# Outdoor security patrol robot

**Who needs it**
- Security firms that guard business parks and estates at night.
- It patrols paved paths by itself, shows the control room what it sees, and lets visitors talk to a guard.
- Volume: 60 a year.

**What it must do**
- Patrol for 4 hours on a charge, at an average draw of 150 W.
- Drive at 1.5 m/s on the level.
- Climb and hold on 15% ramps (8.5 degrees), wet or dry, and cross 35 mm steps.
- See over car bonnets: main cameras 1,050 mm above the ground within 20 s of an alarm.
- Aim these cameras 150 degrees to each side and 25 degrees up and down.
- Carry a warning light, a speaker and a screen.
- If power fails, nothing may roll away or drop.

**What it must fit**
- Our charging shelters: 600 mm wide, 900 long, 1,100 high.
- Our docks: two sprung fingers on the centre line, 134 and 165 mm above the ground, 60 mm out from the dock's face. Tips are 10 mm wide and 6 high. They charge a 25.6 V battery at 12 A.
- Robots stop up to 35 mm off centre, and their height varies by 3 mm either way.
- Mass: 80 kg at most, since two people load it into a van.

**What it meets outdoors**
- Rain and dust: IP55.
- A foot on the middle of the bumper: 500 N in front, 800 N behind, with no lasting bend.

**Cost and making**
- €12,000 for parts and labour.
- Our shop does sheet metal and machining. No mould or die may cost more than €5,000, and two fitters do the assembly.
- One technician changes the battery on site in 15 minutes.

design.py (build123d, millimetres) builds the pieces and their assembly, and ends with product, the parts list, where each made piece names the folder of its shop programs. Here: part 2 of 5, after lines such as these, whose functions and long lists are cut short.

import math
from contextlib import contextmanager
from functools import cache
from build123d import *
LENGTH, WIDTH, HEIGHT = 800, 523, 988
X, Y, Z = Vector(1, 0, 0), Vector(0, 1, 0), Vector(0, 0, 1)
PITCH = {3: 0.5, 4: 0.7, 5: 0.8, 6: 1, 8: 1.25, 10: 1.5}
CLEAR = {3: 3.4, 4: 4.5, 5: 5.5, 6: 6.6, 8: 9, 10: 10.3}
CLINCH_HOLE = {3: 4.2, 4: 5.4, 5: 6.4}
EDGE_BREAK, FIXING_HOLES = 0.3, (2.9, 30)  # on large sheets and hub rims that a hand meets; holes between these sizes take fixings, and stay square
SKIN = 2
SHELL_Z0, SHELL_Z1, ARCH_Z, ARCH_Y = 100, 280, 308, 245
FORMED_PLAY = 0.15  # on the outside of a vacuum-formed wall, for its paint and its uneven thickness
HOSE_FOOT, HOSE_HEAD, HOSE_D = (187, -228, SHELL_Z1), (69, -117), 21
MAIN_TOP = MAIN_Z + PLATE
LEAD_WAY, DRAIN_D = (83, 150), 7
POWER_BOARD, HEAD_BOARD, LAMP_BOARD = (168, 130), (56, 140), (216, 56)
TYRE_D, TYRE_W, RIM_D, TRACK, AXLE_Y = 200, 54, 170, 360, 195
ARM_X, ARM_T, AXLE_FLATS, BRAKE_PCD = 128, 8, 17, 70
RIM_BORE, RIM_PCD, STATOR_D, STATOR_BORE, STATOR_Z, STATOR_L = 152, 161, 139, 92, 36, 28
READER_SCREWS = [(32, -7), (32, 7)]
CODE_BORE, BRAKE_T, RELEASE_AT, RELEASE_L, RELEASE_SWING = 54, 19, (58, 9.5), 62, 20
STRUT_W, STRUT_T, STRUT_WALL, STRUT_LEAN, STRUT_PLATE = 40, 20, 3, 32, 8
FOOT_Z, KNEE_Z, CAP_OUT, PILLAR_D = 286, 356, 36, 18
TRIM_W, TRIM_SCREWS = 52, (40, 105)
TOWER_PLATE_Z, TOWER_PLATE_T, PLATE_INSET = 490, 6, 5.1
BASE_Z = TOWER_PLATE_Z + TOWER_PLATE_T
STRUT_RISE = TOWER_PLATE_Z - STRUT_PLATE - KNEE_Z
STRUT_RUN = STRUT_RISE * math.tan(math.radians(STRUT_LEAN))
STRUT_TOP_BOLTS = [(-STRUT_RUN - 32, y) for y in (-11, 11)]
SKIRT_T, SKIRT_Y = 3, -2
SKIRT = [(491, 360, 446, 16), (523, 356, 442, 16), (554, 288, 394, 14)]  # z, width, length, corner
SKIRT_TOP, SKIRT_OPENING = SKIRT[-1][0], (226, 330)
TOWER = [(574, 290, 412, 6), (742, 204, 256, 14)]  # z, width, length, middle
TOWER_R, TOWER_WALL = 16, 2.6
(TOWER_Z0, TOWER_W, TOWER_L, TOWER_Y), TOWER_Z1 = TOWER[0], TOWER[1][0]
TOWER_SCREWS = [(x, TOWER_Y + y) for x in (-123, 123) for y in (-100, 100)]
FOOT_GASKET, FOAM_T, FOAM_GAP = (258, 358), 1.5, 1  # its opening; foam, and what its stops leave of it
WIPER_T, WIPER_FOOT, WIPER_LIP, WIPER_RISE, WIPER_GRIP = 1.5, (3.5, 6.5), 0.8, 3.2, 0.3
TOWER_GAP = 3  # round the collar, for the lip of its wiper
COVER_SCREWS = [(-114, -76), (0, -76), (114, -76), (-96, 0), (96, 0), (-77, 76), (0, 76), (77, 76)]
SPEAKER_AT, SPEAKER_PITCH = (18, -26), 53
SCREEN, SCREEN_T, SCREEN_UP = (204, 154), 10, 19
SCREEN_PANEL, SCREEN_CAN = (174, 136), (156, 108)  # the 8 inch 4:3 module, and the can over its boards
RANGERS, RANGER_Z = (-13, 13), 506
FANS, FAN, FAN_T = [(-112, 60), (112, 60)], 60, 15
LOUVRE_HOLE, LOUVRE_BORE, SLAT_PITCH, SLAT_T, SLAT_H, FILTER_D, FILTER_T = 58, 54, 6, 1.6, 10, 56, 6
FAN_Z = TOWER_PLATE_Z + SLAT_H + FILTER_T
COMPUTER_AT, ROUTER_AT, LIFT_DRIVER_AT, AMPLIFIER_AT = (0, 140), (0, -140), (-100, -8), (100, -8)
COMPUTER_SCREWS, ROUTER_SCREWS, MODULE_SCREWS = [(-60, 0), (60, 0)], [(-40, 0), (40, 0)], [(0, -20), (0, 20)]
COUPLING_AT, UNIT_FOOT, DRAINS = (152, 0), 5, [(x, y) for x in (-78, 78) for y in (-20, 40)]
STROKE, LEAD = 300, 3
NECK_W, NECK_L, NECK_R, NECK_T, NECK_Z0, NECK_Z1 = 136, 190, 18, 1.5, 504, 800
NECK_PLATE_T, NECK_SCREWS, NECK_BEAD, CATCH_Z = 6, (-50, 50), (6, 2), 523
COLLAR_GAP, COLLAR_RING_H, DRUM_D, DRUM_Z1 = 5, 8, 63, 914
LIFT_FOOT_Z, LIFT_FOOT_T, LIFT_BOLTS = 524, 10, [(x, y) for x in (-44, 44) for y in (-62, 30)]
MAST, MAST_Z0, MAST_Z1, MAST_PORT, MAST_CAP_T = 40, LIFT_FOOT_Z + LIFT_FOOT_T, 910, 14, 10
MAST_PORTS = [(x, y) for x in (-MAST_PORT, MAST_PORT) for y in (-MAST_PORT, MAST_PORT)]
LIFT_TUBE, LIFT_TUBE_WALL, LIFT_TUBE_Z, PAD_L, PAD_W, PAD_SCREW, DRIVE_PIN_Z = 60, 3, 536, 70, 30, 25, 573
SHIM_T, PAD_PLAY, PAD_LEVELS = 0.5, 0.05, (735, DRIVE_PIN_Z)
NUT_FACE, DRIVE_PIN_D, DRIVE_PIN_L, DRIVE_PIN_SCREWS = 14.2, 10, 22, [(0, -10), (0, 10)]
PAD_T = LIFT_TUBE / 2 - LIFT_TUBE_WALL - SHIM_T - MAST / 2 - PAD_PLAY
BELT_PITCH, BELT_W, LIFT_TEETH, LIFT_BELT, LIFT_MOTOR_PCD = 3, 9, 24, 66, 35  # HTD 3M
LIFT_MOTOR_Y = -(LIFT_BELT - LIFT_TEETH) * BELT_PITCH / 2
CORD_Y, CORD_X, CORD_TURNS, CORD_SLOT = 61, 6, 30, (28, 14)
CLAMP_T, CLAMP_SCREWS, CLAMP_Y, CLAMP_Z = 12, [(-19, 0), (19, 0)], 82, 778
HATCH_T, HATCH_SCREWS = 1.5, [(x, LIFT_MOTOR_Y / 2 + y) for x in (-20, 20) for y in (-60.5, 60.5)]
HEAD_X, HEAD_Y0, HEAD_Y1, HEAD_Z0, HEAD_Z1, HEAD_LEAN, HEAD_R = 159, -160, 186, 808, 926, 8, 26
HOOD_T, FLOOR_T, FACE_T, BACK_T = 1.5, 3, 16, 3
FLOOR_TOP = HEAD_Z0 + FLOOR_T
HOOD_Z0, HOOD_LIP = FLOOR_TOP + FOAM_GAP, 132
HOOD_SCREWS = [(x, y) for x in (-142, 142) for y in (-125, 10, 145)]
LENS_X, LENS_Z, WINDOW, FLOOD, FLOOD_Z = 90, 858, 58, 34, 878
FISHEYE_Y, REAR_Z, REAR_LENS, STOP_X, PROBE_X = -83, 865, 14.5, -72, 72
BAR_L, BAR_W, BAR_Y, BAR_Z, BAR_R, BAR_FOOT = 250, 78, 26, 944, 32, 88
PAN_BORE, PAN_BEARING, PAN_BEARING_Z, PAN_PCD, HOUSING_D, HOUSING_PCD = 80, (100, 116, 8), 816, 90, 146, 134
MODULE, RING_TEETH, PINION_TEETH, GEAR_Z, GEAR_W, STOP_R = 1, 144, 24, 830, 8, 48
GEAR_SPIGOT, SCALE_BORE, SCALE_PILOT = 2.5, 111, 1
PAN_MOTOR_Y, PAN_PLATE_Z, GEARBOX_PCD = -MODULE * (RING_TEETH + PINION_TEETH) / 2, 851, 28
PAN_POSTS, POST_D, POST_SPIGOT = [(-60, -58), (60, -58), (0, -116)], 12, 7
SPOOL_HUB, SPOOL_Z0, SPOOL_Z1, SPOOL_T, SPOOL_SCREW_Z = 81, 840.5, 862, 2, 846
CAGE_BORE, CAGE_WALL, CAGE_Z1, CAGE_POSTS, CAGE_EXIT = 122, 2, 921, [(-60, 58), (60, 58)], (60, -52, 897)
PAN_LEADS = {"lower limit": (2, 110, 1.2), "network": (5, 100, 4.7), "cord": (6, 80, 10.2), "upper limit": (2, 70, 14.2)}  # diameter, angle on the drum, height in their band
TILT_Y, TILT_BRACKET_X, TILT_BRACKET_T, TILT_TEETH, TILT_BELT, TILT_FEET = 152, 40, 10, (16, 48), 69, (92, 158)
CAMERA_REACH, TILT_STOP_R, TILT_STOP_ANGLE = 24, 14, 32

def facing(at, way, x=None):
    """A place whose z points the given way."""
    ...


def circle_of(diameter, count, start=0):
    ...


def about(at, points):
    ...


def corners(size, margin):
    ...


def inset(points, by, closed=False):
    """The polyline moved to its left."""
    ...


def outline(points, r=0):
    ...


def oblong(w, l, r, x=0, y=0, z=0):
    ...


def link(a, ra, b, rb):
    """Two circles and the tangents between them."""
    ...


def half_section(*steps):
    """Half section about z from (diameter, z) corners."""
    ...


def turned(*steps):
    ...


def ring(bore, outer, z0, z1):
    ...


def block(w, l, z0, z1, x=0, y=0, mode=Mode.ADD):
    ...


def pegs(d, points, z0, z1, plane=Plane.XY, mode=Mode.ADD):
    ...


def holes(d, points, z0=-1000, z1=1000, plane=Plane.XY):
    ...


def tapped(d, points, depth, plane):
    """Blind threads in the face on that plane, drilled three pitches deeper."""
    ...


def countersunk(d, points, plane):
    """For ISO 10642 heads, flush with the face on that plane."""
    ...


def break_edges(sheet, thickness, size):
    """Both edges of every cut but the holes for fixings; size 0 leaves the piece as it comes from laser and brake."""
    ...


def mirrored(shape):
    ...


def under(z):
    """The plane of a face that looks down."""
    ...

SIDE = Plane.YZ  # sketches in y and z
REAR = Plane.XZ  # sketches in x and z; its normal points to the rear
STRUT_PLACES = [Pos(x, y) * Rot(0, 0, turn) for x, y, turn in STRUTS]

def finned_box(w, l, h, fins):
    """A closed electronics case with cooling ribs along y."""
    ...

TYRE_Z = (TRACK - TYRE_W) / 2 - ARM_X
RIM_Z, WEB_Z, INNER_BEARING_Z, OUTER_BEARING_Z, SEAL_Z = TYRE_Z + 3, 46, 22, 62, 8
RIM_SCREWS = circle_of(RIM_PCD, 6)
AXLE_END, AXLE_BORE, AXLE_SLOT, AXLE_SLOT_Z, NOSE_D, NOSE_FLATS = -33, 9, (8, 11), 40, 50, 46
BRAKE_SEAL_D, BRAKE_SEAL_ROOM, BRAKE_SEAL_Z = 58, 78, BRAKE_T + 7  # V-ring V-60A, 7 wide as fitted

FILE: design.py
def make_stator():
    """27 wound teeth on a laminated yoke."""
    with BuildPart() as stator:
        with BuildSketch(Plane.XY.offset(STATOR_Z)):
            Circle(STATOR_D / 2)
            Circle(STATOR_BORE / 2, mode=Mode.SUBTRACT)
            with PolarLocations(STATOR_D / 2 - 8, 27):
                Rectangle(18, 2.5, mode=Mode.SUBTRACT)
        extrude(amount=STATOR_L)
    return stator.part


def make_winding():
    with BuildPart() as winding:
        with Locations((0, 0, STATOR_Z - 2), (0, 0, STATOR_Z + STATOR_L + 2)), PolarLocations(STATOR_D / 2 - 10, 27, 180 / 27):
            Box(14, 9.5, 4)
        with Locations((0, 0, STATOR_Z + STATOR_L / 2)), PolarLocations(STATOR_D / 2 - 10, 27):
            Box(14, 2.5, STATOR_L + 6)
        for z in (STATOR_Z - 4, STATOR_Z + STATOR_L + 1):
            add(ring(STATOR_D - 32, STATOR_D - 14, z, z + 3))
    return winding.part


def make_magnet_ring():
    """30 magnets in a steel band."""
    with BuildPart() as rotor:
        with BuildSketch(Plane.XY.offset(STATOR_Z - 1)):
            Circle(RIM_BORE / 2 - 0.02)
            Circle(STATOR_D / 2 + 0.6, mode=Mode.SUBTRACT)
            with PolarLocations(STATOR_D / 2 + 1, 30):
                Rectangle(4, 2, mode=Mode.SUBTRACT)
        extrude(amount=STATOR_L + 2)
    return rotor.part


def make_hub_shell():
    z0, z1, seat, step = RIM_Z, TYRE_Z + TYRE_W, OUTER_BEARING_Z, STATOR_Z + STATOR_L + 1
    with BuildPart() as shell:
        revolve(half_section((RIM_BORE + 3, z0), (RIM_D - 1.1, z0), (RIM_D - 0.1, z0 + 0.5), (RIM_D - 0.1, z1 - 3), (RIM_D + 4, z1 - 3), (RIM_D + 4, z1 - EDGE_BREAK), (RIM_D + 4 - 2 * EDGE_BREAK, z1),
                             (0, z1), (0, seat + 12), (28, seat + 12), (28, seat + 11), (34.98, seat + 11), (34.98, seat + 0.5),
                             (36, seat), (46, seat), (46, z1 - 6), (RIM_BORE - 4, z1 - 6), (RIM_BORE - 4, step), (RIM_BORE, step), (RIM_BORE, z0 + 1.5)), Axis.Z)  # the chamfer squeezes the O-ring by 17%
        tapped(4, RIM_SCREWS, 10, under(z0))
    return shell.part


def make_hub_cover():
    """The pilot that centres the code disc is turned in one chucking with the bearing's seat."""
    z0, seat = RIM_Z - 6, INNER_BEARING_Z
    with BuildPart() as cover:
        revolve(half_section((41, SEAL_Z), (NOSE_D - 1, SEAL_Z), (NOSE_D, SEAL_Z + 0.5), (NOSE_D, 19.5), (BRAKE_SEAL_D, 19.5), (BRAKE_SEAL_D, z0), (RIM_D + 4 - 2 * EDGE_BREAK, z0), (RIM_D + 4, z0 + EDGE_BREAK),
                             (RIM_D + 4, RIM_Z), (RIM_BORE - 0.12, RIM_Z), (RIM_BORE - 0.12, RIM_Z + 2), (RIM_BORE - 1, RIM_Z + 2.5),
                             (58, RIM_Z + 2.5), (58, seat + 12), (CODE_BORE - 0.02, seat + 12), (CODE_BORE - 0.02, seat + 13), (48, seat + 13), (46.98, seat + 12.5),
                             (46.98, seat), (40, seat), (40, seat - 1), (27, seat - 1), (27, SEAL_Z + 7.3), (40, SEAL_Z + 7.3), (40, SEAL_Z + 0.5)), Axis.Z)
        for side in (-1, 1):
            block(4, 30, SEAL_Z, 19.5, side * (NOSE_FLATS / 2 + 2), mode=Mode.SUBTRACT)  # they drive the brake disc
        add(ring(BRAKE_SEAL_D, BRAKE_SEAL_ROOM, z0, BRAKE_SEAL_Z), mode=Mode.SUBTRACT)
        countersunk(4, RIM_SCREWS, under(z0))
    return cover.part


def make_tyre():
    z0, z1 = RIM_Z, TYRE_Z + TYRE_W - 3
    with BuildPart() as tyre:
        revolve(half_section((RIM_D, z0), (RIM_D + 5, z0), (RIM_D + 5, TYRE_Z), (TYRE_D, TYRE_Z), (TYRE_D, z1 + 3), (RIM_D + 5, z1 + 3), (RIM_D + 5, z1), (RIM_D, z1)), Axis.Z)
        fillet(tyre.edges().filter_by(GeomType.CIRCLE).group_by(SortBy.RADIUS)[-1], 8)
        for k in (-1, 0, 1):
            z = TYRE_Z + TYRE_W / 2 + 11 * k
            add(ring(TYRE_D - 5, TYRE_D + 2, z - 1.5, z + 1.5), mode=Mode.SUBTRACT)
    return tyre.part


def make_shaft_seal():
    return turned((25, 4.5), (29, 1.5), (29, 0), (40, 0), (40, 7), (37, 7), (37, 2), (32, 2), (30, 6), (25, 6))


RELEASE = Plane((RELEASE_AT[0], 0, RELEASE_AT[1]), X, -Y)  # the hand release turns about its z and points along its x


def make_brake():
    """A closed case; the V-ring on the hub runs on its outer face."""
    swung = [tuple(Vector(x, -3).rotate(Axis.Z, -RELEASE_SWING))[:2] for x in (0, 20)]
    with BuildPart() as brake:
        revolve(half_section((34, 0), (104, 0), (104, BRAKE_T), (60, BRAKE_T), (60, 16.2), (92, 16.2), (92, 11.8), (54, 11.8), (54, 6), (34, 6)), Axis.Z)
        holes(5, circle_of(BRAKE_PCD, 3), 0, 10)
        block(18, 16, 1, BRAKE_T - 3, RELEASE_AT[0] + 1)
        extrude(RELEASE * outline([*swung, (20, 3), (0, 3)]), 4.1, both=True, mode=Mode.SUBTRACT)
        holes(9.4, [(0, 0)], -4.1, 4.1, RELEASE)
        pegs(4, [(0, 0)], -5, 5, RELEASE)
    return brake.part


def make_brake_lever():
    """Reached under the front bumper; pushed inward, its cam lifts the armature and stays there, so that the robot can be wheeled."""
    with BuildPart() as lever:
        Cylinder(4.5, 8)
        block(RELEASE_L, 6, -4, 4, RELEASE_L / 2)
        with Locations((RELEASE_L, 0)):
            Sphere(7)
        holes(4.1, [(0, 0)])
    return lever.part


RELEASE_SWITCH, RELEASE_SWITCH_AT = (13, 5.4, 6.4), (RELEASE_AT[0] + 16.5, 0, RELEASE_AT[1] + 7)


def make_release_switch():
    """On the brake's case; the lever, at home, presses its plunger in by 0.8 and so closes the feed of both stop loops. It opens within 3 degrees of the lever."""
    x, _, z = RELEASE_SWITCH_AT
    with BuildPart() as switch:
        with Locations(RELEASE_SWITCH_AT):
            Box(*RELEASE_SWITCH)
        pegs(2, [(x + 3.5, 0)], RELEASE_AT[1] + 3, z)
    return switch.part


def make_brake_disc():
    with BuildPart() as disc:
        with BuildSketch(Plane.XY.offset(12)):
            Circle(NOSE_D / 2 + 0.05)
            Rectangle(NOSE_FLATS + 0.1, 60, mode=Mode.INTERSECT)
        bore = extrude(amount=4, mode=Mode.PRIVATE)
        pegs(90, [(0, 0)], 12, 16)
        add(bore, mode=Mode.SUBTRACT)
    return disc.part


def make_code_disc():
    return ring(CODE_BORE, 70, INNER_BEARING_Z + 12, INNER_BEARING_Z + 13)


def make_encoder_reader():
    with BuildPart() as reader:
        block(12, 22, WEB_Z - 6, WEB_Z, READER_SCREWS[0][0])
        block(12, 7, INNER_BEARING_Z + 13.5, WEB_Z, READER_SCREWS[0][0])
        holes(3.2, READER_SCREWS)
    return reader.part


# ---- Struts: x points outward from the post

LEG = Plane((0, 0, KNEE_Z), Y, Z.rotate(Axis.Y, -STRUT_LEAN))  # z runs up the leg, x across it, -y outward
LEG_FACE = Plane(LEG.origin - LEG.y_dir * STRUT_T / 2, LEG.x_dir, -LEG.y_dir)  # the leg's outer face; y runs up it
LEG_L = STRUT_RISE / math.cos(math.radians(STRUT_LEAN))
MITRE = Plane((0, 0, KNEE_Z), z_dir=Z.rotate(Axis.Y, -STRUT_LEAN / 2))


def box_tube(w, h, wall):
    with BuildSketch() as section:
        RectangleRounded(w, h, wall + 0.5)
        RectangleRounded(w - 2 * wall, h - 2 * wall, 0.5, mode=Mode.SUBTRACT)
    return section.sketch


def make_strut_post():
    with BuildPart() as post:
        extrude(Plane.XY.offset(FOOT_Z + STRUT_PLATE) * box_tube(STRUT_T, STRUT_W, STRUT_WALL), 100)
        split(bisect_by=MITRE, keep=Keep.BOTTOM)
    return post.part


def make_strut_leg():
    """Along z from the knee, with its outer face toward -y."""
    with BuildPart() as leg:
        extrude(Plane.XY.offset(-20) * box_tube(STRUT_W, STRUT_T, STRUT_WALL), LEG_L + 40)
        split(bisect_by=Plane((0, 0, 0), z_dir=Z.rotate(Axis.X, STRUT_LEAN / 2)), keep=Keep.TOP)
        split(bisect_by=Plane((0, 0, LEG_L), z_dir=Z.rotate(Axis.X, STRUT_LEAN)), keep=Keep.BOTTOM)
        holes(3, [(0, s) for s in TRIM_SCREWS], 0, STRUT_T, REAR)
    return leg.part


def foot_outline():
    with BuildSketch() as shape:
        Polygon((-14, -23), (13, -23), (CAP_OUT + 13, -11), (CAP_OUT + 13, 11), (13, 23), (-14, 23), align=None)
        fillet(shape.vertices(), 6)
    return shape.sketch


def make_strut_foot():
    with BuildPart() as foot:
        extrude(foot_outline(), STRUT_PLATE)
        holes(8, [(0, 0)])
        holes(CLEAR[8], [(CAP_OUT, 0)])
    return foot.part


def make_foot_seal():
    with BuildPart() as seal:
        extrude(foot_outline(), SHELL_Z1 - FOOT_Z - 1)  # soft rubber, squeezed by 1 mm
        holes(PILLAR_D, [(0, 0), (CAP_OUT, 0)])
    return seal.part


def make_pillar():
    """Carries the strut's foot down through the deck to the main plate."""
    h = FOOT_Z - MAIN_TOP
    return turned((8.5, 0), (PILLAR_D - 1, 0), (PILLAR_D, 0.5), (PILLAR_D, h - 0.5), (PILLAR_D - 1, h), (8.5, h))


def make_strut_head():
    with BuildPart() as head:
        extrude(oblong(58, 44, 3, -STRUT_RUN - 15), STRUT_PLATE)
        holes(8, STRUT_TOP_BOLTS)
        holes(5, [(-STRUT_RUN, 0)])  # vents the tube
    return head.part


def make_strut_cap():
    """Covers the head of the foot's outer bolt."""
    with BuildPart() as cap:
        revolve(half_section((14.4, 0), (22, 0), (22, 13), (38, 13), (38, 20), (32, 24), (0, 24), (0, 9), (13.4, 9), (13.4, 0.5)), Axis.Z)
        holes(3, [(0, 5)], 0, 20, SIDE)  # its set screw bears on the bolt's head
    return cap.part


def trim_outline(by):
    w, top = TRIM_W / 2 - by, LEG_L - 14 - by
    return outline([(10 - w + by / 3, by - 8), (w - 10 - by / 3, by - 8), (w, 10 + by / 3), (w, top), (-w, top), (-w, 10 + by / 3)], 6)


def make_strut_trim():
    """On the leg's outer face, z = 0."""
    with BuildPart() as trim:
        loft([Plane.XY.offset(z) * trim_outline(by) for z, by in ((-9, 0), (4, 0), (9, 5))], ruled=True)
        block(STRUT_W + 0.4, 2 * LEG_L + 40, -10, 0, mode=Mode.SUBTRACT)
        extrude(Plane.XY.offset(7) * trim_outline(9), 3, mode=Mode.SUBTRACT)
        holes(CLEAR[3], [(0, s) for s in TRIM_SCREWS])
        holes(7, [(0, s) for s in TRIM_SCREWS], 4, 10)
    return trim.part


def make_strut_inlay():
    with BuildPart() as inlay:
        extrude(Plane.XY.offset(7) * trim_outline(9.3), 2)
    return inlay.part


HOSE_PATH = [(*HOSE_HEAD, TOWER_PLATE_Z - 12), (*HOSE_HEAD, 424), (104, -149, 404), (142, -185, 458), (*HOSE_FOOT[:2], 358), (*HOSE_FOOT[:2], HOSE_FOOT[2] + 12)]


@cache
def hose_line():
    with BuildLine() as run:
        FilletPolyline(*HOSE_PATH, radius=30)
    return run.wire()


@cache
def make_hose():
    """Closed corrugated conduit, 17 inside, with a wall of 0.5; its leads are drawn in before their contacts go into the plugs. Drawn smooth at its crests"""
    with BuildPart() as hose:
        with BuildSketch(Plane(HOSE_PATH[0])):
            Circle(HOSE_D / 2)
            Circle(HOSE_D / 2 - 0.5, mode=Mode.SUBTRACT)
        sweep(path=hose_line())
    return hose.part


def make_hose_mirrored():
    return mirrored(make_hose())


def make_hose_gland():
    """M25 x 1.5 conduit fitting; its hexagon seats on z = 0."""
    with BuildPart() as gland:
        revolve(half_section((17, -12), (25, -12), (25, 0), (28, 0), (28, 18), (25, 22), (HOSE_D, 22), (HOSE_D, 12), (17, 12)), Axis.Z)
        hexagon(29, 0, 5)
        holes(17, [(0, 0)])
    return gland.part


# ---- Tower

STRUT_BOLTS = [tuple((place * Pos(p)).position)[:2] for place in STRUT_PLACES for p in STRUT_TOP_BOLTS]
HOSE_HEADS = [(-HOSE_HEAD[0], HOSE_HEAD[1]), HOSE_HEAD]
FAN_SCREWS = [(-25, -25), (25, 25)]
TOWER_UNITS = about(COMPUTER_AT, COMPUTER_SCREWS) + about(ROUTER_AT, ROUTER_SCREWS) + [p for at in (LIFT_DRIVER_AT, AMPLIFIER_AT, COUPLING_AT) for p in about(at, MODULE_SCREWS)]


def tower_plate_outline(by=0):
    _, w, l, r = SKIRT[0]
    return oblong(w - 2 * (PLATE_INSET + by), l - 2 * (PLATE_INSET + by), r - PLATE_INSET - by, y=SKIRT_Y, z=TOWER_PLATE_Z)


def make_tower_plate(edge=EDGE_BREAK):
    with BuildPart() as plate:
        extrude(tower_plate_outline(), TOWER_PLATE_T)
        holes(CLEAR[8], STRUT_BOLTS)
        holes(25.3, HOSE_HEADS)
        holes(CLEAR[6], LIFT_BOLTS)
        holes(CLEAR[4], TOWER_SCREWS + TOWER_UNITS)
        extrude(oblong(56, 105, 8, y=LIFT_MOTOR_Y / 2), HEIGHT, mode=Mode.SUBTRACT)  # the lift's belt and pulleys come out here
        holes(4, HATCH_SCREWS)
        holes(3, about((0, CLAMP_Y), CLAMP_SCREWS))
        holes(DRAIN_D, DRAINS)  # for condensation
        for fan in FANS:  # one fan draws air in from below, the other blows it out
            holes(4, about(fan, FAN_SCREWS))
        holes(LOUVRE_HOLE, FANS)
        break_edges(plate, TOWER_PLATE_T, edge)
    return plate.part


def make_skirt_seal():
    """Sponge strip round the plate's edge."""
    with BuildPart() as seal:
        extrude(Pos(0, 0, 1) * tower_plate_outline(-3), TOWER_PLATE_T - 1)
        extrude(tower_plate_outline(), TOWER_PLATE_T, mode=Mode.SUBTRACT)
    return seal.part


def make_tower_spacer():
    """Its stud clamps the skirt to the tower's foot, and it stands on the tower plate."""
    h = SKIRT_TOP - SKIRT_T - BASE_Z
    with BuildPart() as spacer:
        hexagon(7, 0, h)
        pegs(4, [(0, 0)], h, h + 10)
        holes(4, [(0, 0)], 0, 10)
    return spacer.part


def make_belt_hatch():
    with BuildPart() as hatch:
        extrude(oblong(72, 135, 6, y=LIFT_MOTOR_Y / 2, z=TOWER_PLATE_Z - HATCH_T), HATCH_T)
        holes(CLEAR[4], HATCH_SCREWS)
        holes(DRAIN_D, [(0, LIFT_MOTOR_Y / 2)])
    return hatch.part


@cache
def skirt_body(wall):
    with BuildPart() as skirt:
        loft([oblong(w - 2 * wall * across, l - 2 * wall * across, r - wall * across, y=SKIRT_Y, z=z - wall * down) for (z, w, l, r), (across, down) in zip(SKIRT, ((0.92, 0), (0.9, 0.43), (0.4, 1)))], ruled=True)
        fillet([e for e in skirt.edges() if e.bounding_box().size.Z < 0.01 and e.center().Z > SKIRT[0][0] + 1], 7 - wall)
    return skirt.part


def make_skirt():
    with BuildPart() as skirt:
        add(skirt_body(0))
        add(skirt_body(SKIRT_T), mode=Mode.SUBTRACT)
        extrude(oblong(*SKIRT_OPENING, 20, y=TOWER_Y), HEIGHT, mode=Mode.SUBTRACT)
        holes(CLEAR[4], TOWER_SCREWS)
        holes(14, [(x, RANGER_Z) for x in RANGERS], -LENGTH, 0, REAR)
    return skirt.part


def make_tower_foot():
    """The front half of the tower's undercut foot, about the tower's middle."""
    seat, z0, z1 = SKIRT_TOP + FORMED_PLAY, SKIRT_TOP + FOAM_GAP, TOWER_Z0 - FORMED_PLAY
    with BuildPart() as foot:
        loft([oblong(TOWER_W - 20, TOWER_L - 34, TOWER_R - 4, z=z0), oblong(TOWER_W, TOWER_L, TOWER_R, z=z1 - 4), oblong(TOWER_W, TOWER_L, TOWER_R, z=z1)], ruled=True)
        loft([oblong(TOWER_W - 23, TOWER_L - 36, TOWER_R - 6, z=z0 + 2.5), oblong(TOWER_W - 10, TOWER_L - 12, TOWER_R - 5, z=z1 - 4), oblong(TOWER_W - 10, TOWER_L - 12, TOWER_R - 5, z=z1)], ruled=True, mode=Mode.SUBTRACT)
        extrude(oblong(*FOOT_GASKET, 6), HEIGHT, mode=Mode.SUBTRACT)
        bosses = about((0, -TOWER_Y), TOWER_SCREWS)
        for x, y in bosses:
            block(18, 14, z0, z0 + 12, x + math.copysign(2.5, x), y)
        pegs(11, bosses, seat, z0)  # they set the gasket's squeeze
        holes(5, bosses, seat, seat + 10)
        split(bisect_by=Plane.XZ, keep=Keep.BOTTOM)
    return foot.part


def make_foot_gasket():
    """Closed-cell foam between the skirt and the tower's foot."""
    w, l = FOOT_GASKET
    with BuildPart() as gasket:
        extrude(oblong(w + 12, l + 14, 12), -FOAM_T)
        extrude(oblong(w, l, 6), -FOAM_T, mode=Mode.SUBTRACT)
    return gasket.part


def tower_face(end):
    """The middle of the front (1) or rear (-1) slope, looking out, with y up the slope."""
    low, high = (Vector(0, y + end * l / 2, z) for z, _, l, y in TOWER)
    return Plane((low + high) / 2, X * -end, (X * -end).cross(high - low))


@cache
def tower_body(wall):
    (z0, w0, l0, y0), (z1, w1, l1, y1) = TOWER
    with BuildPart() as tower:
        extrude(SIDE * outline(inset([(y0 + l0 / 2, z0), (y1 + l1 / 2, z1), (y1 - l1 / 2, z1), (y0 - l0 / 2, z0)], wall)), w0, both=True)
        extrude(REAR * outline(inset([(w0 / 2, z0), (w1 / 2, z1), (-w1 / 2, z1), (-w0 / 2, z0)], wall)), l0, both=True, mode=Mode.INTERSECT)
        block(2 * w0, 2 * l0, z0, z1 + 1, mode=Mode.INTERSECT)
        fillet(tower.edges().group_by(Axis.Z)[1], TOWER_R - wall)
        fillet(tower.edges().group_by(Axis.Z)[-1], 8 - wall)
    return tower.part


def cover_outline(by):
    (x0, y0), (x1, y1) = COVER_SCREWS[2], COVER_SCREWS[-1]
    return outline(inset([(-x0, y0), (x0, y0), (x1, y1), (-x1, y1)], by, True), 6)


def neck_outline(by, z=0):
    return oblong(NECK_W - 2 * by, NECK_L - 2 * by, NECK_R - by, z=z)


def collar_outline(by, z=0):
    return neck_outline(by - COLLAR_GAP - NECK_T, z)


def screen_opening():
    return oblong(SCREEN_CAN[0] + 4, SCREEN_CAN[1] + 4, 4, y=SCREEN_UP - 4)


def make_tower_shell():
    with BuildPart() as shell:
        add(tower_body(0))
        add(tower_body(TOWER_WALL), mode=Mode.SUBTRACT)
        extrude(collar_outline(-TOWER_GAP, TOWER_Z1), 10, both=True, mode=Mode.SUBTRACT)
        holes(4, COVER_SCREWS, -6, 2, tower_face(-1))
        extrude(tower_face(-1) * cover_outline(9), 8, both=True, mode=Mode.SUBTRACT)
        extrude(tower_face(1) * screen_opening(), 8, both=True, mode=Mode.SUBTRACT)
    return shell.part


def make_cover_frame():
    """Bonded inside the service opening."""
    with BuildPart() as frame:
        extrude(cover_outline(-6), -SKIN)
        extrude(cover_outline(8), -SKIN, mode=Mode.SUBTRACT)
        holes(CLINCH_HOLE[3], COVER_SCREWS)
    return frame.part


def make_cover_gasket():
    with BuildPart() as gasket:
        extrude(cover_outline(-6), FOAM_T)  # foam; washers in its holes leave 1 mm of it
        extrude(cover_outline(8), FOAM_T, mode=Mode.SUBTRACT)
        holes(7, COVER_SCREWS)
    return gasket.part


SPEAKER_STUDS = about(SPEAKER_AT, corners((SPEAKER_PITCH, SPEAKER_PITCH), 0))


def make_service_cover(edge=EDGE_BREAK):
    with BuildPart() as cover:
        extrude(cover_outline(-6.5), HOOD_T)
        holes(CLEAR[3], COVER_SCREWS)
        holes(3, SPEAKER_STUDS)
        holes(2.5, about(SPEAKER_AT, [(0, 0), *circle_of(16, 6), *circle_of(32, 12), *circle_of(48, 18)]))
        break_edges(cover, HOOD_T, edge)
    return cover.part


def make_speaker():
    """Its flange lies against the cover at z = 0."""
    with BuildPart() as speaker:
        extrude(oblong(66, 66, 6), -2)
        revolve(half_section((0, -2), (60, -2), (36, -21), (45, -21), (45, -35), (0, -35)), Axis.Z)
        revolve(half_section((0, 0), (56, 0), (18, -13), (0, -10)), Axis.Z, mode=Mode.SUBTRACT)
        holes(3.6, corners((SPEAKER_PITCH, SPEAKER_PITCH), 0))
    return speaker.part


def make_speaker_gasket():
    with BuildPart() as gasket:
        extrude(oblong(66, 66, 6), 1)
        holes(56, [(0, 0)])
        holes(CLEAR[3], corners((SPEAKER_PITCH, SPEAKER_PITCH), 0))
    return gasket.part


def make_screen_bezel():
    (w, l), glass = SCREEN, SCREEN_T - 2
    with BuildPart() as bezel:
        extrude(oblong(w, l, 5, y=SCREEN_UP), SCREEN_T)
        extrude(oblong(w - 5.4, l - 5.4, 2.5, y=SCREEN_UP, z=glass), 2, mode=Mode.SUBTRACT)
        extrude(oblong(SCREEN_PANEL[0] + 4, SCREEN_PANEL[1] + 4, 4, y=SCREEN_UP, z=2), glass, mode=Mode.SUBTRACT)
        extrude(screen_opening(), SCREEN_T, mode=Mode.SUBTRACT)
    return bezel.part


def make_screen():
    (w, l), glass = SCREEN, SCREEN_T - 2
    with BuildPart() as screen:
        extrude(oblong(w - 6, l - 6, 2.5, y=SCREEN_UP, z=glass), 2)
        block(*SCREEN_PANEL, glass - 5.5, glass, y=SCREEN_UP)
        extrude(oblong(*SCREEN_CAN, 3, y=SCREEN_UP - 4, z=glass), -15)
    return screen.part


def wiper(tube):
    """Lip strip, bonded by its foot round a tube of that outline. The lip, 0.6 thick and 4.7 long, folds up against the tube by 1 mm:
    it presses with about 6 N all round and drags with 5. Drawn as fitted, 0.3 into the tube."""
    root, back = WIPER_FOOT
    with BuildPart() as strip:
        extrude(tube(-back), WIPER_T)
        extrude(tube(-root, WIPER_LIP), WIPER_T, mode=Mode.SUBTRACT)
        for z, mode in ((WIPER_LIP, Mode.ADD), (0, Mode.SUBTRACT)):
            loft([tube(-root, z), tube(WIPER_GRIP, z + WIPER_RISE)], ruled=True, mode=mode)
        extrude(tube(WIPER_GRIP), HEIGHT, mode=Mode.SUBTRACT)
    return strip.part


def make_neck_wiper():
    """Under the tower's top, round the collar."""
    return wiper(collar_outline)


def make_ranger():
    return turned((0, 0.8), (16, 0.8), (16, 0), (13.9, 0), (13.9, -18), (0, -18))


def make_fan_louvre():
    """Flush with the tower plate's underside, z = 0. No straight way leads through its chevron slats: a jet strikes them and runs back out. The filter mat lies on them."""
    half = SLAT_H / 2
    slat = outline([(0, 0), (SLAT_T, 0), (SLAT_T + half, half), (SLAT_T, SLAT_H), (0, SLAT_H), (half, half)])
    with BuildPart() as louvre:
        with BuildSketch(REAR):
            with Locations((-(half + SLAT_T) / 2, 0)), GridLocations(SLAT_PITCH, 1, LOUVRE_BORE // SLAT_PITCH, 1):
                add(slat)
        extrude(amount=FAN, both=True)
        pegs(LOUVRE_BORE + 1, [(0, 0)], 0, SLAT_H, mode=Mode.INTERSECT)
        add(ring(LOUVRE_BORE, LOUVRE_HOLE - 0.4, 0, SLAT_H))
        with BuildSketch(Plane.XY.offset(TOWER_PLATE_T)):
            RectangleRounded(FAN, FAN, 4)
            Circle(FILTER_D / 2, mode=Mode.SUBTRACT)
        extrude(amount=FAN_Z - BASE_Z)
        holes(CLEAR[4], FAN_SCREWS)
    return louvre.part


def make_filter_mat():
    """Open-cell foam, against dust and spray."""
    with BuildPart() as mat:
        pegs(FILTER_D, [(0, 0)], 0, FILTER_T)
    return mat.part


def make_fan():
    with BuildPart() as fan:
        extrude(oblong(FAN, FAN, 4), FAN_T)
        holes(57, [(0, 0)], 2.4, FAN_T)
        with BuildSketch():
            Circle(28.5)
            Rectangle(60, 4, mode=Mode.SUBTRACT)
            Circle(14.5, mode=Mode.SUBTRACT)
        extrude(amount=3, mode=Mode.SUBTRACT)
        pegs(29, [(0, 0)], 0, 14)
        with Locations((0, 0, 8.5)), PolarLocations(20, 7):
            Box(14, 12, 1, rotation=(40, 0, 0))
        holes(4.3, corners((50, 50), 0))
    return fan.part


def on_feet(case, screws):
    """A unit's case, raised on the feet that take its screws."""
    with BuildPart() as unit:
        add(Pos(0, 0, UNIT_FOOT) * case)
        pegs(10, screws, 0, UNIT_FOOT)
        holes(4, screws, 0, 9)
    return unit.part


def make_computer():
    with BuildPart() as computer:
        block(160, 46, 0, 112)
        with Locations((0, 23, 56)), GridLocations(10, 1, 15, 1):
            Box(5, 12, 112, mode=Mode.SUBTRACT)
    return on_feet(computer.part, COMPUTER_SCREWS)

def make_router():
    with BuildPart() as router:
        block(100, 30, 0, 62)
        pegs(9, [(-42, 6), (-24, 6), (42, 6)], 62, 117)  # 4G and Wi-Fi stub aerials on SMA sockets
    return on_feet(router.part, ROUTER_SCREWS)


def make_module():
    return on_feet(finned_box(40, 56, 21, 4), MODULE_SCREWS)


def make_cord_coupling():
    """Parts the head's spring cord from the lead in the hose."""
    with BuildPart() as coupling:
        block(20, 56, 0, 16)
    return on_feet(coupling.part, MODULE_SCREWS)


# ---- Lift

SEAT_608, MAST_SLOT, DRIVE_PIN_PLAY = 21.99, DRIVE_PIN_D + 0.3, 0.05
MAST_SLOT_L = STROKE - (MAST_SLOT - DRIVE_PIN_D + DRIVE_PIN_PLAY)
LIFT_MOTOR_SCREWS = about((0, LIFT_MOTOR_Y), circle_of(LIFT_MOTOR_PCD, 4))
NECK_PLATE_Z = NECK_Z1 - NECK_PLATE_T
NECK_SCREW_Z = NECK_Z1 - NECK_PLATE_T / 2
COLLAR_RISE = CATCH_Z + 1.5 + STROKE - (TOWER_Z1 - COLLAR_RING_H)
COLLAR_STOP_Z = TOWER_Z1 - TOWER_WALL - WIPER_T - 1.5 - (COLLAR_RISE + 1)  # these studs keep the collar in the tower
COLLAR_STUDS = [(x, NECK_Z0 - 2) for x in (-45, 45)]  # the neck's lower edge pushes the collar home by these
SWITCH_MAGNETS = {1: DRIVE_PIN_Z, -1: DRIVE_PIN_Z + STROKE}  # in the mast's front and rear walls


def make_lift_foot():
    with BuildPart() as foot:
        extrude(neck_outline(6, LIFT_FOOT_Z), LIFT_FOOT_T)
        holes(SEAT_608, [(0, 0)], MAST_Z0 - 7, MAST_Z0)  # 608 thrust bearing
        holes(18, [(0, 0)])
        holes(26.5, [(0, LIFT_MOTOR_Y)], MAST_Z0 - 2.5, MAST_Z0)  # the motor shifts 0.75 each way to set the belt
        holes(18, [(0, LIFT_MOTOR_Y)])
        extrude(oblong(70, 64, 10, y=CORD_Y + 16), HEIGHT, mode=Mode.SUBTRACT)  # cable way, open to the front
        holes(6, LIFT_BOLTS)
        countersunk(5, MAST_PORTS, under(LIFT_FOOT_Z))
        holes(5.5, LIFT_MOTOR_SCREWS)
    return foot.part


def make_lift_spacer():
    return ring(CLEAR[6], 18, 0, LIFT_FOOT_Z - BASE_Z)


def mast_section():
    """A square extrusion with a screw port in each corner."""
    with BuildSketch() as section:
        RectangleRounded(MAST, MAST, 2)
        with BuildSketch(mode=Mode.PRIVATE) as void:
            Rectangle(MAST - 7, MAST - 7)
            with Locations(*MAST_PORTS):
                Circle(5.2, mode=Mode.SUBTRACT)
            fillet(void.vertices(), 1)
        add(void.sketch, mode=Mode.SUBTRACT)
        with Locations(*MAST_PORTS):
            Circle((5 - PITCH[5]) / 2, mode=Mode.SUBTRACT)
    return section.sketch


def make_mast():
    with BuildPart() as mast:
        extrude(Plane.XY.offset(MAST_Z0) * mast_section(), MAST_Z1 - MAST_Z0)
        holes(5, MAST_PORTS, MAST_Z0, MAST_Z0 + 14)
        holes(5, MAST_PORTS, MAST_Z1 - 14, MAST_Z1)
        with BuildSketch(SIDE):  # the slots' ends are the hard stops
            with Locations((0, DRIVE_PIN_Z + STROKE / 2)):
                SlotCenterToCenter(MAST_SLOT_L, MAST_SLOT, rotation=90)
        extrude(amount=MAST, both=True, mode=Mode.SUBTRACT)
        for end, z in SWITCH_MAGNETS.items():
            holes(6.05, [(0, 0)], -2.2, 0, Plane((0, end * MAST / 2, z), z_dir=Y * end))
    return mast.part


def make_mast_cap():
    """Smaller than the mast, so that the upper pads pass it."""
    with BuildPart() as cap:
        extrude(oblong(MAST - 1, MAST - 1, 4), MAST_CAP_T)
        holes(SEAT_608, [(0, 0)], 0, 7)
        holes(18, [(0, 0)])
        holes(CLEAR[5], MAST_PORTS)
    return cap.part


def make_lead_screw():
    """Tr12 x 3, with 8 mm journals and a flat for the pulley; the upper shoulder stays 0.5 short of its bearing, for the mast's sawn length."""
    with BuildPart() as screw:
        revolve(half_section((0, BASE_Z + 3), (8, BASE_Z + 3), (8, MAST_Z0), (12, MAST_Z0), (12, MAST_Z1 - 0.5), (8, MAST_Z1 - 0.5), (8, MAST_Z1 + 7), (0, MAST_Z1 + 7)), Axis.Z)
        block(2, 8, BASE_Z, LIFT_FOOT_Z, 4.5, mode=Mode.SUBTRACT)
    return screw.part


def make_lead_nut():
    """It hangs between the two drive pins, which keep it from turning with the screw and let it line itself up."""
    with BuildPart() as nut:
        Cylinder(13.5, 30)
        Box(2 * NUT_FACE, 16, 30)
        Hole(6.05)
        for side in (-1, 1):
            holes(DRIVE_PIN_D, [(0, 0)], -6.5, 0, Plane((side * NUT_FACE, 0, 0), z_dir=X * side))
    return nut.part


def make_drive_pin():
    """Its flange is screwed to the lift tube at z = 0, and its tip lies in the nut: 900 N on the pair bend each with 85 MPa."""
    d = DRIVE_PIN_D - DRIVE_PIN_PLAY
    with BuildPart() as pin:
        revolve(half_section((0, -DRIVE_PIN_L), (d - 1, -DRIVE_PIN_L), (d, 0.5 - DRIVE_PIN_L), (d, 0), (PAD_W, 0), (PAD_W, 3), (0, 3)), Axis.Z)
        holes(CLEAR[4], DRIVE_PIN_SCREWS)
    return pin.part


def make_lift_tube():
    with BuildPart() as tube:
        extrude(Plane.XY.offset(LIFT_TUBE_Z) * box_tube(LIFT_TUBE, LIFT_TUBE, LIFT_TUBE_WALL), NECK_PLATE_Z - LIFT_TUBE_Z)
        for plane, d in ((SIDE, DRIVE_PIN_D), (REAR, 8.1)):
            holes(CLEAR[3], [(0, z + k * PAD_SCREW) for z in PAD_LEVELS for k in (-1, 1)], plane=plane)
            holes(d, [(0, DRIVE_PIN_Z)], plane=plane)
        holes(4, about((0, DRIVE_PIN_Z), DRIVE_PIN_SCREWS), plane=SIDE)
        holes(3, about((0, CLAMP_Z), CLAMP_SCREWS), -LIFT_TUBE, 0, REAR)
    return tube.part


def make_slide_pad():
    """Two sets, 162 apart, hold the lowered head while the robot drives; the upper set leaves the mast above half stroke, and its chamfer leads it back on."""
    with BuildPart() as pad:
        extrude(oblong(PAD_W, PAD_L, 2), PAD_T)
        chamfer(pad.edges().group_by(Axis.Z)[0], 1)
        holes(4, [(0, -PAD_SCREW), (0, PAD_SCREW)])
        holes(DRIVE_PIN_D + 0.5, [(0, 0)])
    return pad.part


def make_pad_shim():
    """Cut from 0.2 to 0.8 thick; the fitter takes those that leave 0.05 of play on the mast."""
    with BuildPart() as shim:
        extrude(oblong(PAD_W, PAD_L, 2), SHIM_T)
        holes(CLEAR[3], [(0, -PAD_SCREW), (0, PAD_SCREW)])
        holes(DRIVE_PIN_D + 0.5, [(0, 0)])
        holes(CLEAR[4], DRIVE_PIN_SCREWS)
    return shim.part


def make_cord_clamp():
    """Split along its bores; it grips both spring cords, which run along y, and the leads of the limit switches."""
    with BuildPart() as clamp:
        block(48, CLAMP_T, 0, CLAMP_T)
        for d, x in ((6, CORD_X), (5, -CORD_X), (2, 2 * CORD_X), (2, -2 * CORD_X)):
            holes(d, [(x, CLAMP_T / 2)], plane=REAR)
        holes(CLEAR[3], CLAMP_SCREWS)
    return clamp.part


def make_limit_switch():
    """Hall switch, worked without touch by a magnet in the mast; its flange seats on z = 0."""
    with BuildPart() as switch:
        pegs(8, [(0, 0)], -8.5, 9)
        pegs(13, [(0, 0)], 0, 3)
    return switch.part


def make_neck_plate():
    with BuildPart() as plate:
        extrude(oblong(NECK_W - 2 * NECK_T, NECK_L - 2 * NECK_T - 0.8, NECK_R, z=NECK_PLATE_Z), NECK_PLATE_T)
        extrude(oblong(MAST + 6, MAST + 6, 7), HEIGHT, mode=Mode.SUBTRACT)
        holes(4, circle_of(PAN_PCD, 4, 25))
        extrude(oblong(*CORD_SLOT, 4, y=DRUM_D / 2 + 1.5 + CORD_SLOT[1] / 2), HEIGHT, mode=Mode.SUBTRACT)  # passes the cords with their plugs
        for side in (-1, 1):
            tapped(3, [(y, 0) for y in NECK_SCREWS], 8, Plane((side * (NECK_W / 2 - NECK_T), 0, NECK_SCREW_Z), Y, X * side))
    return plate.part


def make_cable_drum():
    """The core of the cable cassette; it keeps the head's leads clear of the mast that slides through."""
    return ring(DRUM_D - 3, DRUM_D, NECK_Z1, DRUM_Z1)


def make_neck():
    with BuildPart() as neck:
        extrude(neck_outline(0, NECK_Z0), NECK_Z1 - NECK_Z0)
        extrude(neck_outline(NECK_T, NECK_Z0), NECK_Z1 - NECK_Z0, mode=Mode.SUBTRACT)
        holes(CLEAR[3], [(y, NECK_SCREW_Z) for y in NECK_SCREWS], plane=SIDE)
        holes(3, [(y, CATCH_Z) for y in NECK_SCREWS], plane=SIDE)
        extrude(REAR * oblong(64, 36, 5, y=NECK_Z0), -NECK_L, mode=Mode.SUBTRACT)  # cable way
    return neck.part


def make_collar():
    """Second stage of the column: it stands flush in the tower until the neck's studs take it up, so that the neck's lower edge never shows."""
    with BuildPart() as collar:
        extrude(collar_outline(0, BASE_Z), TOWER_Z1 - 2 - BASE_Z)
        extrude(collar_outline(NECK_T, BASE_Z), TOWER_Z1 - BASE_Z, mode=Mode.SUBTRACT)
        extrude(REAR * oblong(76, 46, 5, y=BASE_Z), -NECK_L, mode=Mode.SUBTRACT)  # cable way
        holes(3, [(y, COLLAR_STOP_Z) for y in NECK_SCREWS], plane=SIDE)
        holes(3, COLLAR_STUDS, plane=REAR)
    return collar.part


def make_collar_ring():
    with BuildPart() as rim:
        extrude(collar_outline(0, TOWER_Z1 - 2), 2)
        extrude(collar_outline(NECK_T + 0.2, TOWER_Z1 - COLLAR_RING_H), COLLAR_RING_H)
        extrude(neck_outline(-0.6), HEIGHT, mode=Mode.SUBTRACT)
    return rim.part


def make_collar_wiper():
    """On the collar's ring, round the neck."""
    return wiper(neck_outline)


def make_neck_sealant():
    """A bead over the whole joint of neck and neck plate; it is cut and laid anew when the neck comes off."""
    with BuildPart() as bead:
        extrude(neck_outline(0, NECK_Z1), NECK_BEAD[1])
        extrude(neck_outline(NECK_BEAD[0]), HEIGHT, mode=Mode.SUBTRACT)
        chamfer(bead.edges().group_by(Axis.Z)[-1], 1.2)
    return bead.part


def gear_motor(d, gearbox, motor, boss, pcd, thread, square=False):
    """Planetary gear motor with its encoder; the face is z = 0 and the body lies below."""
    with BuildPart() as unit:
        pegs(d, [(0, 0)], -gearbox, 0)
        pegs(boss, [(0, 0)], 0, 2)
        extrude(oblong(d, d, 5 if square else d / 2 - 0.5, z=-gearbox), -motor)
        pegs(d - 8, [(0, 0)], -gearbox - motor - 8, -gearbox - motor)
        holes(8.1, [(0, 0)], -12, 3)
        holes(thread, circle_of(pcd, 4, 45), -8, 0)
    return unit.part


def make_lift_motor():
    return gear_motor(42, 41.5, 67, 25, LIFT_MOTOR_PCD, 4)


def motor_shaft(length):
    with BuildPart() as shaft:
        pegs(8, [(0, 0)], -11.9, length)
        block(2, 8, 5, length, 4.5, mode=Mode.SUBTRACT)
    return shaft.part


def make_lift_motor_shaft():
    return motor_shaft(30)


PULLEY_HUB, PULLEY_FACE = 8, 10
PULLEY_MID = PULLEY_HUB + 1 + PULLEY_FACE / 2


def pitch_radius(teeth):
    return teeth * BELT_PITCH / (2 * math.pi)


def pulley_hub(teeth):
    return 18 if teeth < 30 else 26


def pulley(teeth, bore):
    """HTD 3M; the hub's end is z = 0, and its set screw lies along x."""
    r = pitch_radius(teeth) - 0.38
    with BuildPart() as piece:
        pegs(pulley_hub(teeth), [(0, 0)], 0, PULLEY_HUB)
        for z in (PULLEY_HUB, PULLEY_HUB + 1 + PULLEY_FACE):
            pegs(2 * r + 5, [(0, 0)], z, z + 1)
        with BuildSketch(Plane.XY.offset(PULLEY_HUB + 1)):
            Circle(r)
            with PolarLocations(r - 0.3, teeth):
                Circle(0.95, mode=Mode.SUBTRACT)
        extrude(amount=PULLEY_FACE)
        Hole(bore / 2)
        holes(4, [(0, PULLEY_HUB / 2)], 0, 30, SIDE)
    return piece.part


def belt_centres(small, large, teeth):
    a, b, c = pitch_radius(small), pitch_radius(large), 50
    for _ in range(20):
        lean = math.asin((b - a) / c)
        c = (teeth * BELT_PITCH - math.pi * (a + b) - 2 * lean * (b - a)) / (2 * math.cos(lean))
    return c


def belt(small, large, teeth):
    """Round a pulley at the origin and one on x; drawn to the roots of its teeth"""
    a, b, far = pitch_radius(small), pitch_radius(large), (belt_centres(small, large, teeth), 0)
    with BuildPart() as piece:
        extrude(link((0, 0), a + 0.85, far, b + 0.85), BELT_W / 2, both=True)
        extrude(link((0, 0), a - 0.38, far, b - 0.38), BELT_W, both=True, mode=Mode.SUBTRACT)
    return piece.part


def make_lift_pulley():
    return pulley(LIFT_TEETH, 8)


def make_lift_belt():
    return belt(LIFT_TEETH, LIFT_TEETH, LIFT_BELT)


# ---- Pan joint

PAN_SCREW_CIRCLE, HOUSING_SCREWS = circle_of(PAN_PCD, 4, 25), circle_of(HOUSING_PCD, 6)
HOUSING_PINS = circle_of(HOUSING_PCD, 2, 90)
PAN_TOP, GEAR_TOP = PAN_BEARING_Z + PAN_BEARING[2], GEAR_Z + GEAR_W
HUB_TOP = PAN_TOP - GEAR_SPIGOT - 0.2
HOUSING_TOP = PAN_TOP - 0.1  # the clamp ring bears on the bearing alone
STOP_PIN, STOP_SCREW = circle_of(2 * STOP_R, 2, 125)
PAN_READER = Rot(0, 0, 235) * Pos(57.5, 0, PAN_PLATE_Z)
READER_HOLES = [(0, -6), (0, 6)]


def make_pan_hub():
    d, z = PAN_BEARING[0] - 0.02, PAN_BEARING_Z
    with BuildPart() as hub:
        revolve(half_section((PAN_BORE, NECK_Z1), (d + 5, NECK_Z1), (d + 5, z), (d, z), (d, HUB_TOP - 0.5), (d - 1, HUB_TOP), (PAN_BORE, HUB_TOP)), Axis.Z)
        holes(CLEAR[4], PAN_SCREW_CIRCLE)
    return hub.part


def make_pan_housing():
    d, z = PAN_BEARING[1] + 0.02, PAN_BEARING_Z
    with BuildPart() as housing:
        revolve(half_section((d - 5, FLOOR_TOP), (HOUSING_D, FLOOR_TOP), (HOUSING_D, HOUSING_TOP), (d + 1, HOUSING_TOP), (d, HOUSING_TOP - 0.5), (d, z), (d - 5, z)), Axis.Z)
        holes(CLEAR[4], HOUSING_SCREWS)
        holes(3.98, HOUSING_PINS)
    return housing.part


def make_pan_clamp():
    with BuildPart() as clamp:
        add(ring(PAN_BEARING[1] - 5, HOUSING_D, PAN_TOP, PAN_TOP + 4))
        holes(4, HOUSING_SCREWS)
    return clamp.part


def make_pan_post():
    """Its spigots stand in reamed holes of the floor and the motor plate; with the housing's dowels they hold the gears' centres within 0.1."""
    d, h, spigot = POST_SPIGOT - 0.02, PAN_PLATE_Z - FLOOR_TOP, FLOOR_T - 0.3
    half = [(d - 0.8, -spigot), (d, 0.4 - spigot), (d, 0), (POST_D, 0)]
    with BuildPart() as post:
        revolve(half_section((0, -spigot), *half, *[(across, h - z) for across, z in half[::-1]], (0, h + spigot)), Axis.Z)
        for end in (under(-spigot), Plane.XY.offset(h + spigot)):
            tapped(4, [(0, 0)], 12, end)
    return post.part


BACKLASH = 0.08


def gear_outline(teeth):
    """20 degree involute teeth, the first on x."""
    pitch = MODULE * teeth / 2
    base, tip, root = pitch * math.cos(math.radians(20)), pitch + MODULE, pitch - 1.25 * MODULE
    involute = lambda r: math.tan(a := math.acos(min(base / r, 1))) - a
    half = lambda r: (math.pi * MODULE / 2 - BACKLASH) / (2 * pitch) + involute(pitch) - involute(r)
    radii = [root, *(max(base, root + 0.4) + (tip - max(base, root + 0.4)) * k / 4 for k in range(5))]
    flank = [(r, half(r)) for r in radii]
    tooth = [(r, -a) for r, a in flank] + flank[::-1]
    return outline([(r * math.cos(t := a + 2 * math.pi * k / teeth), r * math.sin(t)) for k in range(teeth) for r, a in tooth])


def make_ring_gear():
    """Its spigot centres it in the bearing, whose inner ring it clamps; the pilot on top centres the scale."""
    d, z0, top = PAN_BEARING[0] - 0.02, PAN_TOP - GEAR_SPIGOT, GEAR_TOP + SCALE_PILOT
    with BuildPart() as gear:
        extrude(Plane.XY.offset(GEAR_Z) * gear_outline(RING_TEETH), GEAR_W)
        revolve(half_section((0, z0), (d - 1, z0), (d, z0 + 0.5), (d, PAN_TOP), (d + 5, PAN_TOP), (d + 5, GEAR_Z), (0, GEAR_Z)), Axis.Z)
        pegs(SCALE_BORE - 0.04, [(0, 0)], GEAR_TOP, top)
        holes(PAN_BORE, [(0, 0)])
        holes(CLEAR[4], PAN_SCREW_CIRCLE)
        holes(5.98, [STOP_PIN])
    return gear.part


def make_pan_pinion():
    with BuildPart() as pinion:
        extrude(gear_outline(PINION_TEETH), GEAR_W)
        pegs(16, [(0, 0)], GEAR_W, GEAR_W + 8)
        Hole(4)
        holes(4, [(0, GEAR_W + 4)], 0, 20, SIDE)
    return pinion.part


def make_stepper():
    return gear_motor(36, 26, 30, 22, GEARBOX_PCD, 3, square=True)


def make_pan_motor_shaft():
    return motor_shaft(21)


def make_tilt_motor_shaft():
    return motor_shaft(30)


def make_pan_motor_plate():
    with BuildPart() as plate:
        extrude(Plane.XY.offset(PAN_PLATE_Z) * outline([(-70, -64), (-10, -126), (10, -126), (70, -64), (70, -50), (42, -31), (-42, -31), (-70, -50)], 5), 3)
        holes(SPOOL_HUB + 3, [(0, 0)])
        holes(22, [(0, PAN_MOTOR_Y)])
        holes(CLEAR[3], about((0, PAN_MOTOR_Y), circle_of(GEARBOX_PCD, 4, 45)) + [tuple((PAN_READER * Pos(p)).position)[:2] for p in READER_HOLES])
        holes(POST_SPIGOT, PAN_POSTS)
        holes(5.1, [STOP_SCREW])
    return plate.part


SPOOL_SCREWS = [Rot(0, 0, angle) * facing((SPOOL_HUB / 2, 0, SPOOL_SCREW_Z), X) for angle in (200, 340)]
CAGE_CLAMP = facing(Vector(CAGE_EXIT) + Y * CLAMP_T / 2, -Y, Z)


def make_cable_spool():
    """The cassette's floor, over gears and stop pin. Its two set screws draw the hub against the drum, and so squeeze each lead in its groove."""
    with BuildPart() as spool:
        revolve(half_section((DRUM_D + 0.6, SPOOL_Z0), (SPOOL_HUB, SPOOL_Z0), (SPOOL_HUB, SPOOL_Z1 - SPOOL_T), (CAGE_BORE - 2, SPOOL_Z1 - SPOOL_T), (CAGE_BORE - 2, SPOOL_Z1), (DRUM_D + 0.6, SPOOL_Z1)), Axis.Z)
        with BuildSketch():
            for d, angle, _ in PAN_LEADS.values():
                with PolarLocations(DRUM_D / 2, 1, angle):
                    SlotOverall(1.9 * d, d)
        extrude(amount=SPOOL_Z1, mode=Mode.SUBTRACT)
        with BuildSketch(Plane.XY.offset(PAN_PLATE_Z)):  # room for the leads to bend into their turns
            SlotArc(CenterArc((0, 0), DRUM_D / 2, 70, 65), 14)
        extrude(amount=SPOOL_Z1 - PAN_PLATE_Z, mode=Mode.SUBTRACT)
        for place in SPOOL_SCREWS:
            holes(5, [(0, 0)], -12, 1, Plane(place))
    return spool.part


def make_cable_cage():
    """The cassette's wall; it turns with the head, and its wing takes the clamp where the leads leave. It stands on the motor plate and two posts, and its apron keeps all other leads off the ring gear."""
    (x, y, _), z0, sill, apron = CAGE_CLAMP.position, PAN_PLATE_Z + 3, CAGE_EXIT[2] - 14, MODULE * (RING_TEETH + 2) + 3
    with BuildPart() as cage:
        revolve(half_section((0, z0), (0, PAN_PLATE_Z), (apron, PAN_PLATE_Z), (apron, GEAR_Z - 1), (apron + 3, GEAR_Z - 1), (apron + 3, z0)), Axis.Z)
        split(bisect_by=REAR.offset(33), keep=Keep.BOTTOM)
        pegs(CAGE_BORE + 2 * CAGE_WALL, [(0, 0)], z0, CAGE_Z1)
        for post in CAGE_POSTS:
            root = Vector(post).normalized() * CAGE_BORE / 2
            extrude(Plane.XY.offset(PAN_PLATE_Z) * link((root.X, root.Y), 16, post, 7), 3)
        block(28, 8, CAGE_Z1 - 48, CAGE_Z1, x + CLAMP_T / 2 - 14, y + 4)
        holes(CAGE_BORE, [(0, 0)])
        block(40, 20, sill, CAGE_Z1, 40, y - 10, Mode.SUBTRACT)  # the leads are laid in from above
        fillet([e for e in cage.edges().filter_by(Axis.Z) if abs(e.length - (CAGE_Z1 - sill)) < 0.01], 0.8)
        holes(POST_SPIGOT + 0.3, CAGE_POSTS)
        holes(4, CLAMP_SCREWS, -8, 0, Plane(CAGE_CLAMP))
    return cage.part


def make_pan_scale():
    return ring(SCALE_BORE, 117, GEAR_TOP, GEAR_TOP + 3)


def make_angle_reader():
    with BuildPart() as reader:
        block(7, 19, -9, 0)
        holes(3, READER_HOLES, -7, 0)
    return reader.part


# ---- Tilt joint

TILT_MOTOR_Y = TILT_Y - belt_centres(*TILT_TEETH, TILT_BELT)
TILT_END, TILT_PULLEY_X, SEAT_688 = LENS_X - 21, 2 - TILT_BRACKET_X, 15.99
TILT_FLATS = [(TILT_END - 10, 4), (10 - TILT_END, 4), (TILT_PULLEY_X + PULLEY_HUB / 2, 5)]  # for the set screws: place, radius of the shaft
TILT_READER, TILT_STOP = (TILT_Y - 16, LENS_Z), (TILT_Y, LENS_Z - TILT_STOP_R)


def make_tilt_bracket():
    with BuildPart() as bracket:
        extrude(outline([(TILT_MOTOR_Y - 20, FLOOR_TOP), (TILT_Y + 15, FLOOR_TOP), (TILT_Y + 15, LENS_Z + 20), (TILT_MOTOR_Y - 20, LENS_Z + 20)], 3), TILT_BRACKET_T)
        holes(SEAT_688, [(TILT_Y, LENS_Z)])
        holes(22.1, [(TILT_MOTOR_Y, LENS_Z)])
        holes(3.98, [TILT_STOP])
        holes(CLEAR[3], about(TILT_READER, READER_HOLES))
        countersunk(3, about((TILT_MOTOR_Y, LENS_Z), circle_of(GEARBOX_PCD, 4, 45)), Plane.XY.offset(TILT_BRACKET_T))
        tapped(4, [(y, 0) for y in TILT_FEET], 10, Plane((0, FLOOR_TOP, TILT_BRACKET_T / 2), X, -Y))
    return bracket.part


def make_tilt_bearing_outer():
    return turned((12.4, -4), (16, -4), (16, 0), (18, 0), (18, 1), (12.4, 1))


def make_tilt_bearing_inner():
    return ring(8, 12.2, -4, 1)


def make_tilt_shaft():
    collar = TILT_BRACKET_X - 1
    half = [(0, TILT_END - 1), (7, TILT_END - 1), (7.98, TILT_END - 1.5), (7.98, collar), (9.4, collar), (10, collar - 0.3)]
    with BuildPart() as shaft:
        revolve(half_section(*half, *[(d, -z) for d, z in half[::-1]]), Axis.Z)
        for z, r in TILT_FLATS:
            block(2, 10, z - 4, z + 4, r + 0.5, mode=Mode.SUBTRACT)
    return shaft.part


CAMERA_SCREWS = [(9, -11), (9, 11)]


def tilt_slot():
    """The stop pin lies in it, and meets its ends 2 degrees beyond the range."""
    with BuildSketch() as slot:
        SlotArc(CenterArc((0, 0), TILT_STOP_R, 180 - TILT_STOP_ANGLE, 2 * TILT_STOP_ANGLE), 4.2)
    return slot.sketch


def make_camera_flange():
    """Its face, z = 0, takes the camera's side."""
    with BuildPart() as flange:
        revolve(half_section((8, 0), (38, 0), (38, 3), (18, 3), (18, 15.5), (17, 16), (9, 16), (8, 15.5)), Axis.Z)
        holes(CLEAR[3], CAMERA_SCREWS)
        extrude(tilt_slot(), 3, mode=Mode.SUBTRACT)
        holes(4, [(0, 10)], 0, 20, SIDE)
    return flange.part


def make_camera():
    """A 38 mm board camera in its case, looking along y from the tilt axis. Its lens is 4 behind the window: at full tilt 33 degrees beyond its axis are clear."""
    with BuildPart() as camera:
        extrude(REAR.offset(8 - CAMERA_REACH) * oblong(42, 42, 4), 40)
        pegs(24, [(0, 0)], -CAMERA_REACH, 8 - CAMERA_REACH, REAR)
        for side in (-1, 1):
            holes(3, CAMERA_SCREWS, -6, 0, Plane((side * 21, 0, 0), Z, X * side))
    return camera.part


def make_tilt_scale():
    return ring(10.04, 24, 0, 5)


def make_tilt_pulley():
    return pulley(TILT_TEETH[1], 10)


def make_tilt_motor_pulley():
    return pulley(TILT_TEETH[0], 8)


def make_tilt_belt():
    return belt(*TILT_TEETH, TILT_BELT)


# ---- Head

HEAD_TOP_X = HEAD_X - (HEAD_Z1 - HOOD_Z0) * math.tan(math.radians(HEAD_LEAN))
HEAD_SECTION = [(HEAD_X, HOOD_Z0), (HEAD_TOP_X, HEAD_Z1), (-HEAD_TOP_X, HEAD_Z1), (-HEAD_X, HOOD_Z0)]
HOOD_Y0, HOOD_Y1, FIELD_Y = HEAD_Y0 + BACK_T, HEAD_Y1 - FACE_T, HEAD_Y1 - 5
HEAD_SCREWS = corners(HEAD_BOARD, 5)
BAR_SCREWS, BAR_CABLE = [(-BAR_FOOT, BAR_Y - 10), (BAR_FOOT, BAR_Y - 10)], (BAR_FOOT, BAR_Y + 10)
LAMP_SCREWS, BAR_PAD = [(-62, 0), (62, 0)], (34, 60)
MIC_AT = (0, 842)


def fisheye_place(side):
    lean = math.radians(HEAD_LEAN)
    return facing((side * (HEAD_X - (LENS_Z - HOOD_Z0) * math.tan(lean)), FISHEYE_Y, LENS_Z), (side * math.cos(lean), 0, math.sin(lean)))


def head_outline(by, y):
    """The head's section, made smaller all round, at y."""
    with BuildSketch(REAR.offset(-y)) as section:
        Polygon(*inset(HEAD_SECTION, by, True), align=None)
        fillet(section.vertices().group_by(Axis.Y)[-1], max(HEAD_R - by, 8))
        fillet(section.vertices().group_by(Axis.Y)[0], max(3.5 - by, 2) if by < 5 else 8)
    return section.sketch


def floor_outline(z, side=0, end=0):
    return oblong(2 * (HEAD_X - 6 - side), HEAD_Y1 - HEAD_Y0 - 8 - 2 * end, 6, y=(HEAD_Y0 + HEAD_Y1) / 2 - 2, z=z)


def make_head_gasket():
    """Closed-cell foam under the hood, the face and the back."""
    with BuildPart() as gasket:
        extrude(floor_outline(FLOOR_TOP), FOAM_T)
        extrude(floor_outline(FLOOR_TOP, 20, 9), FOAM_T, mode=Mode.SUBTRACT)
        holes(8, HOOD_SCREWS)
    return gasket.part
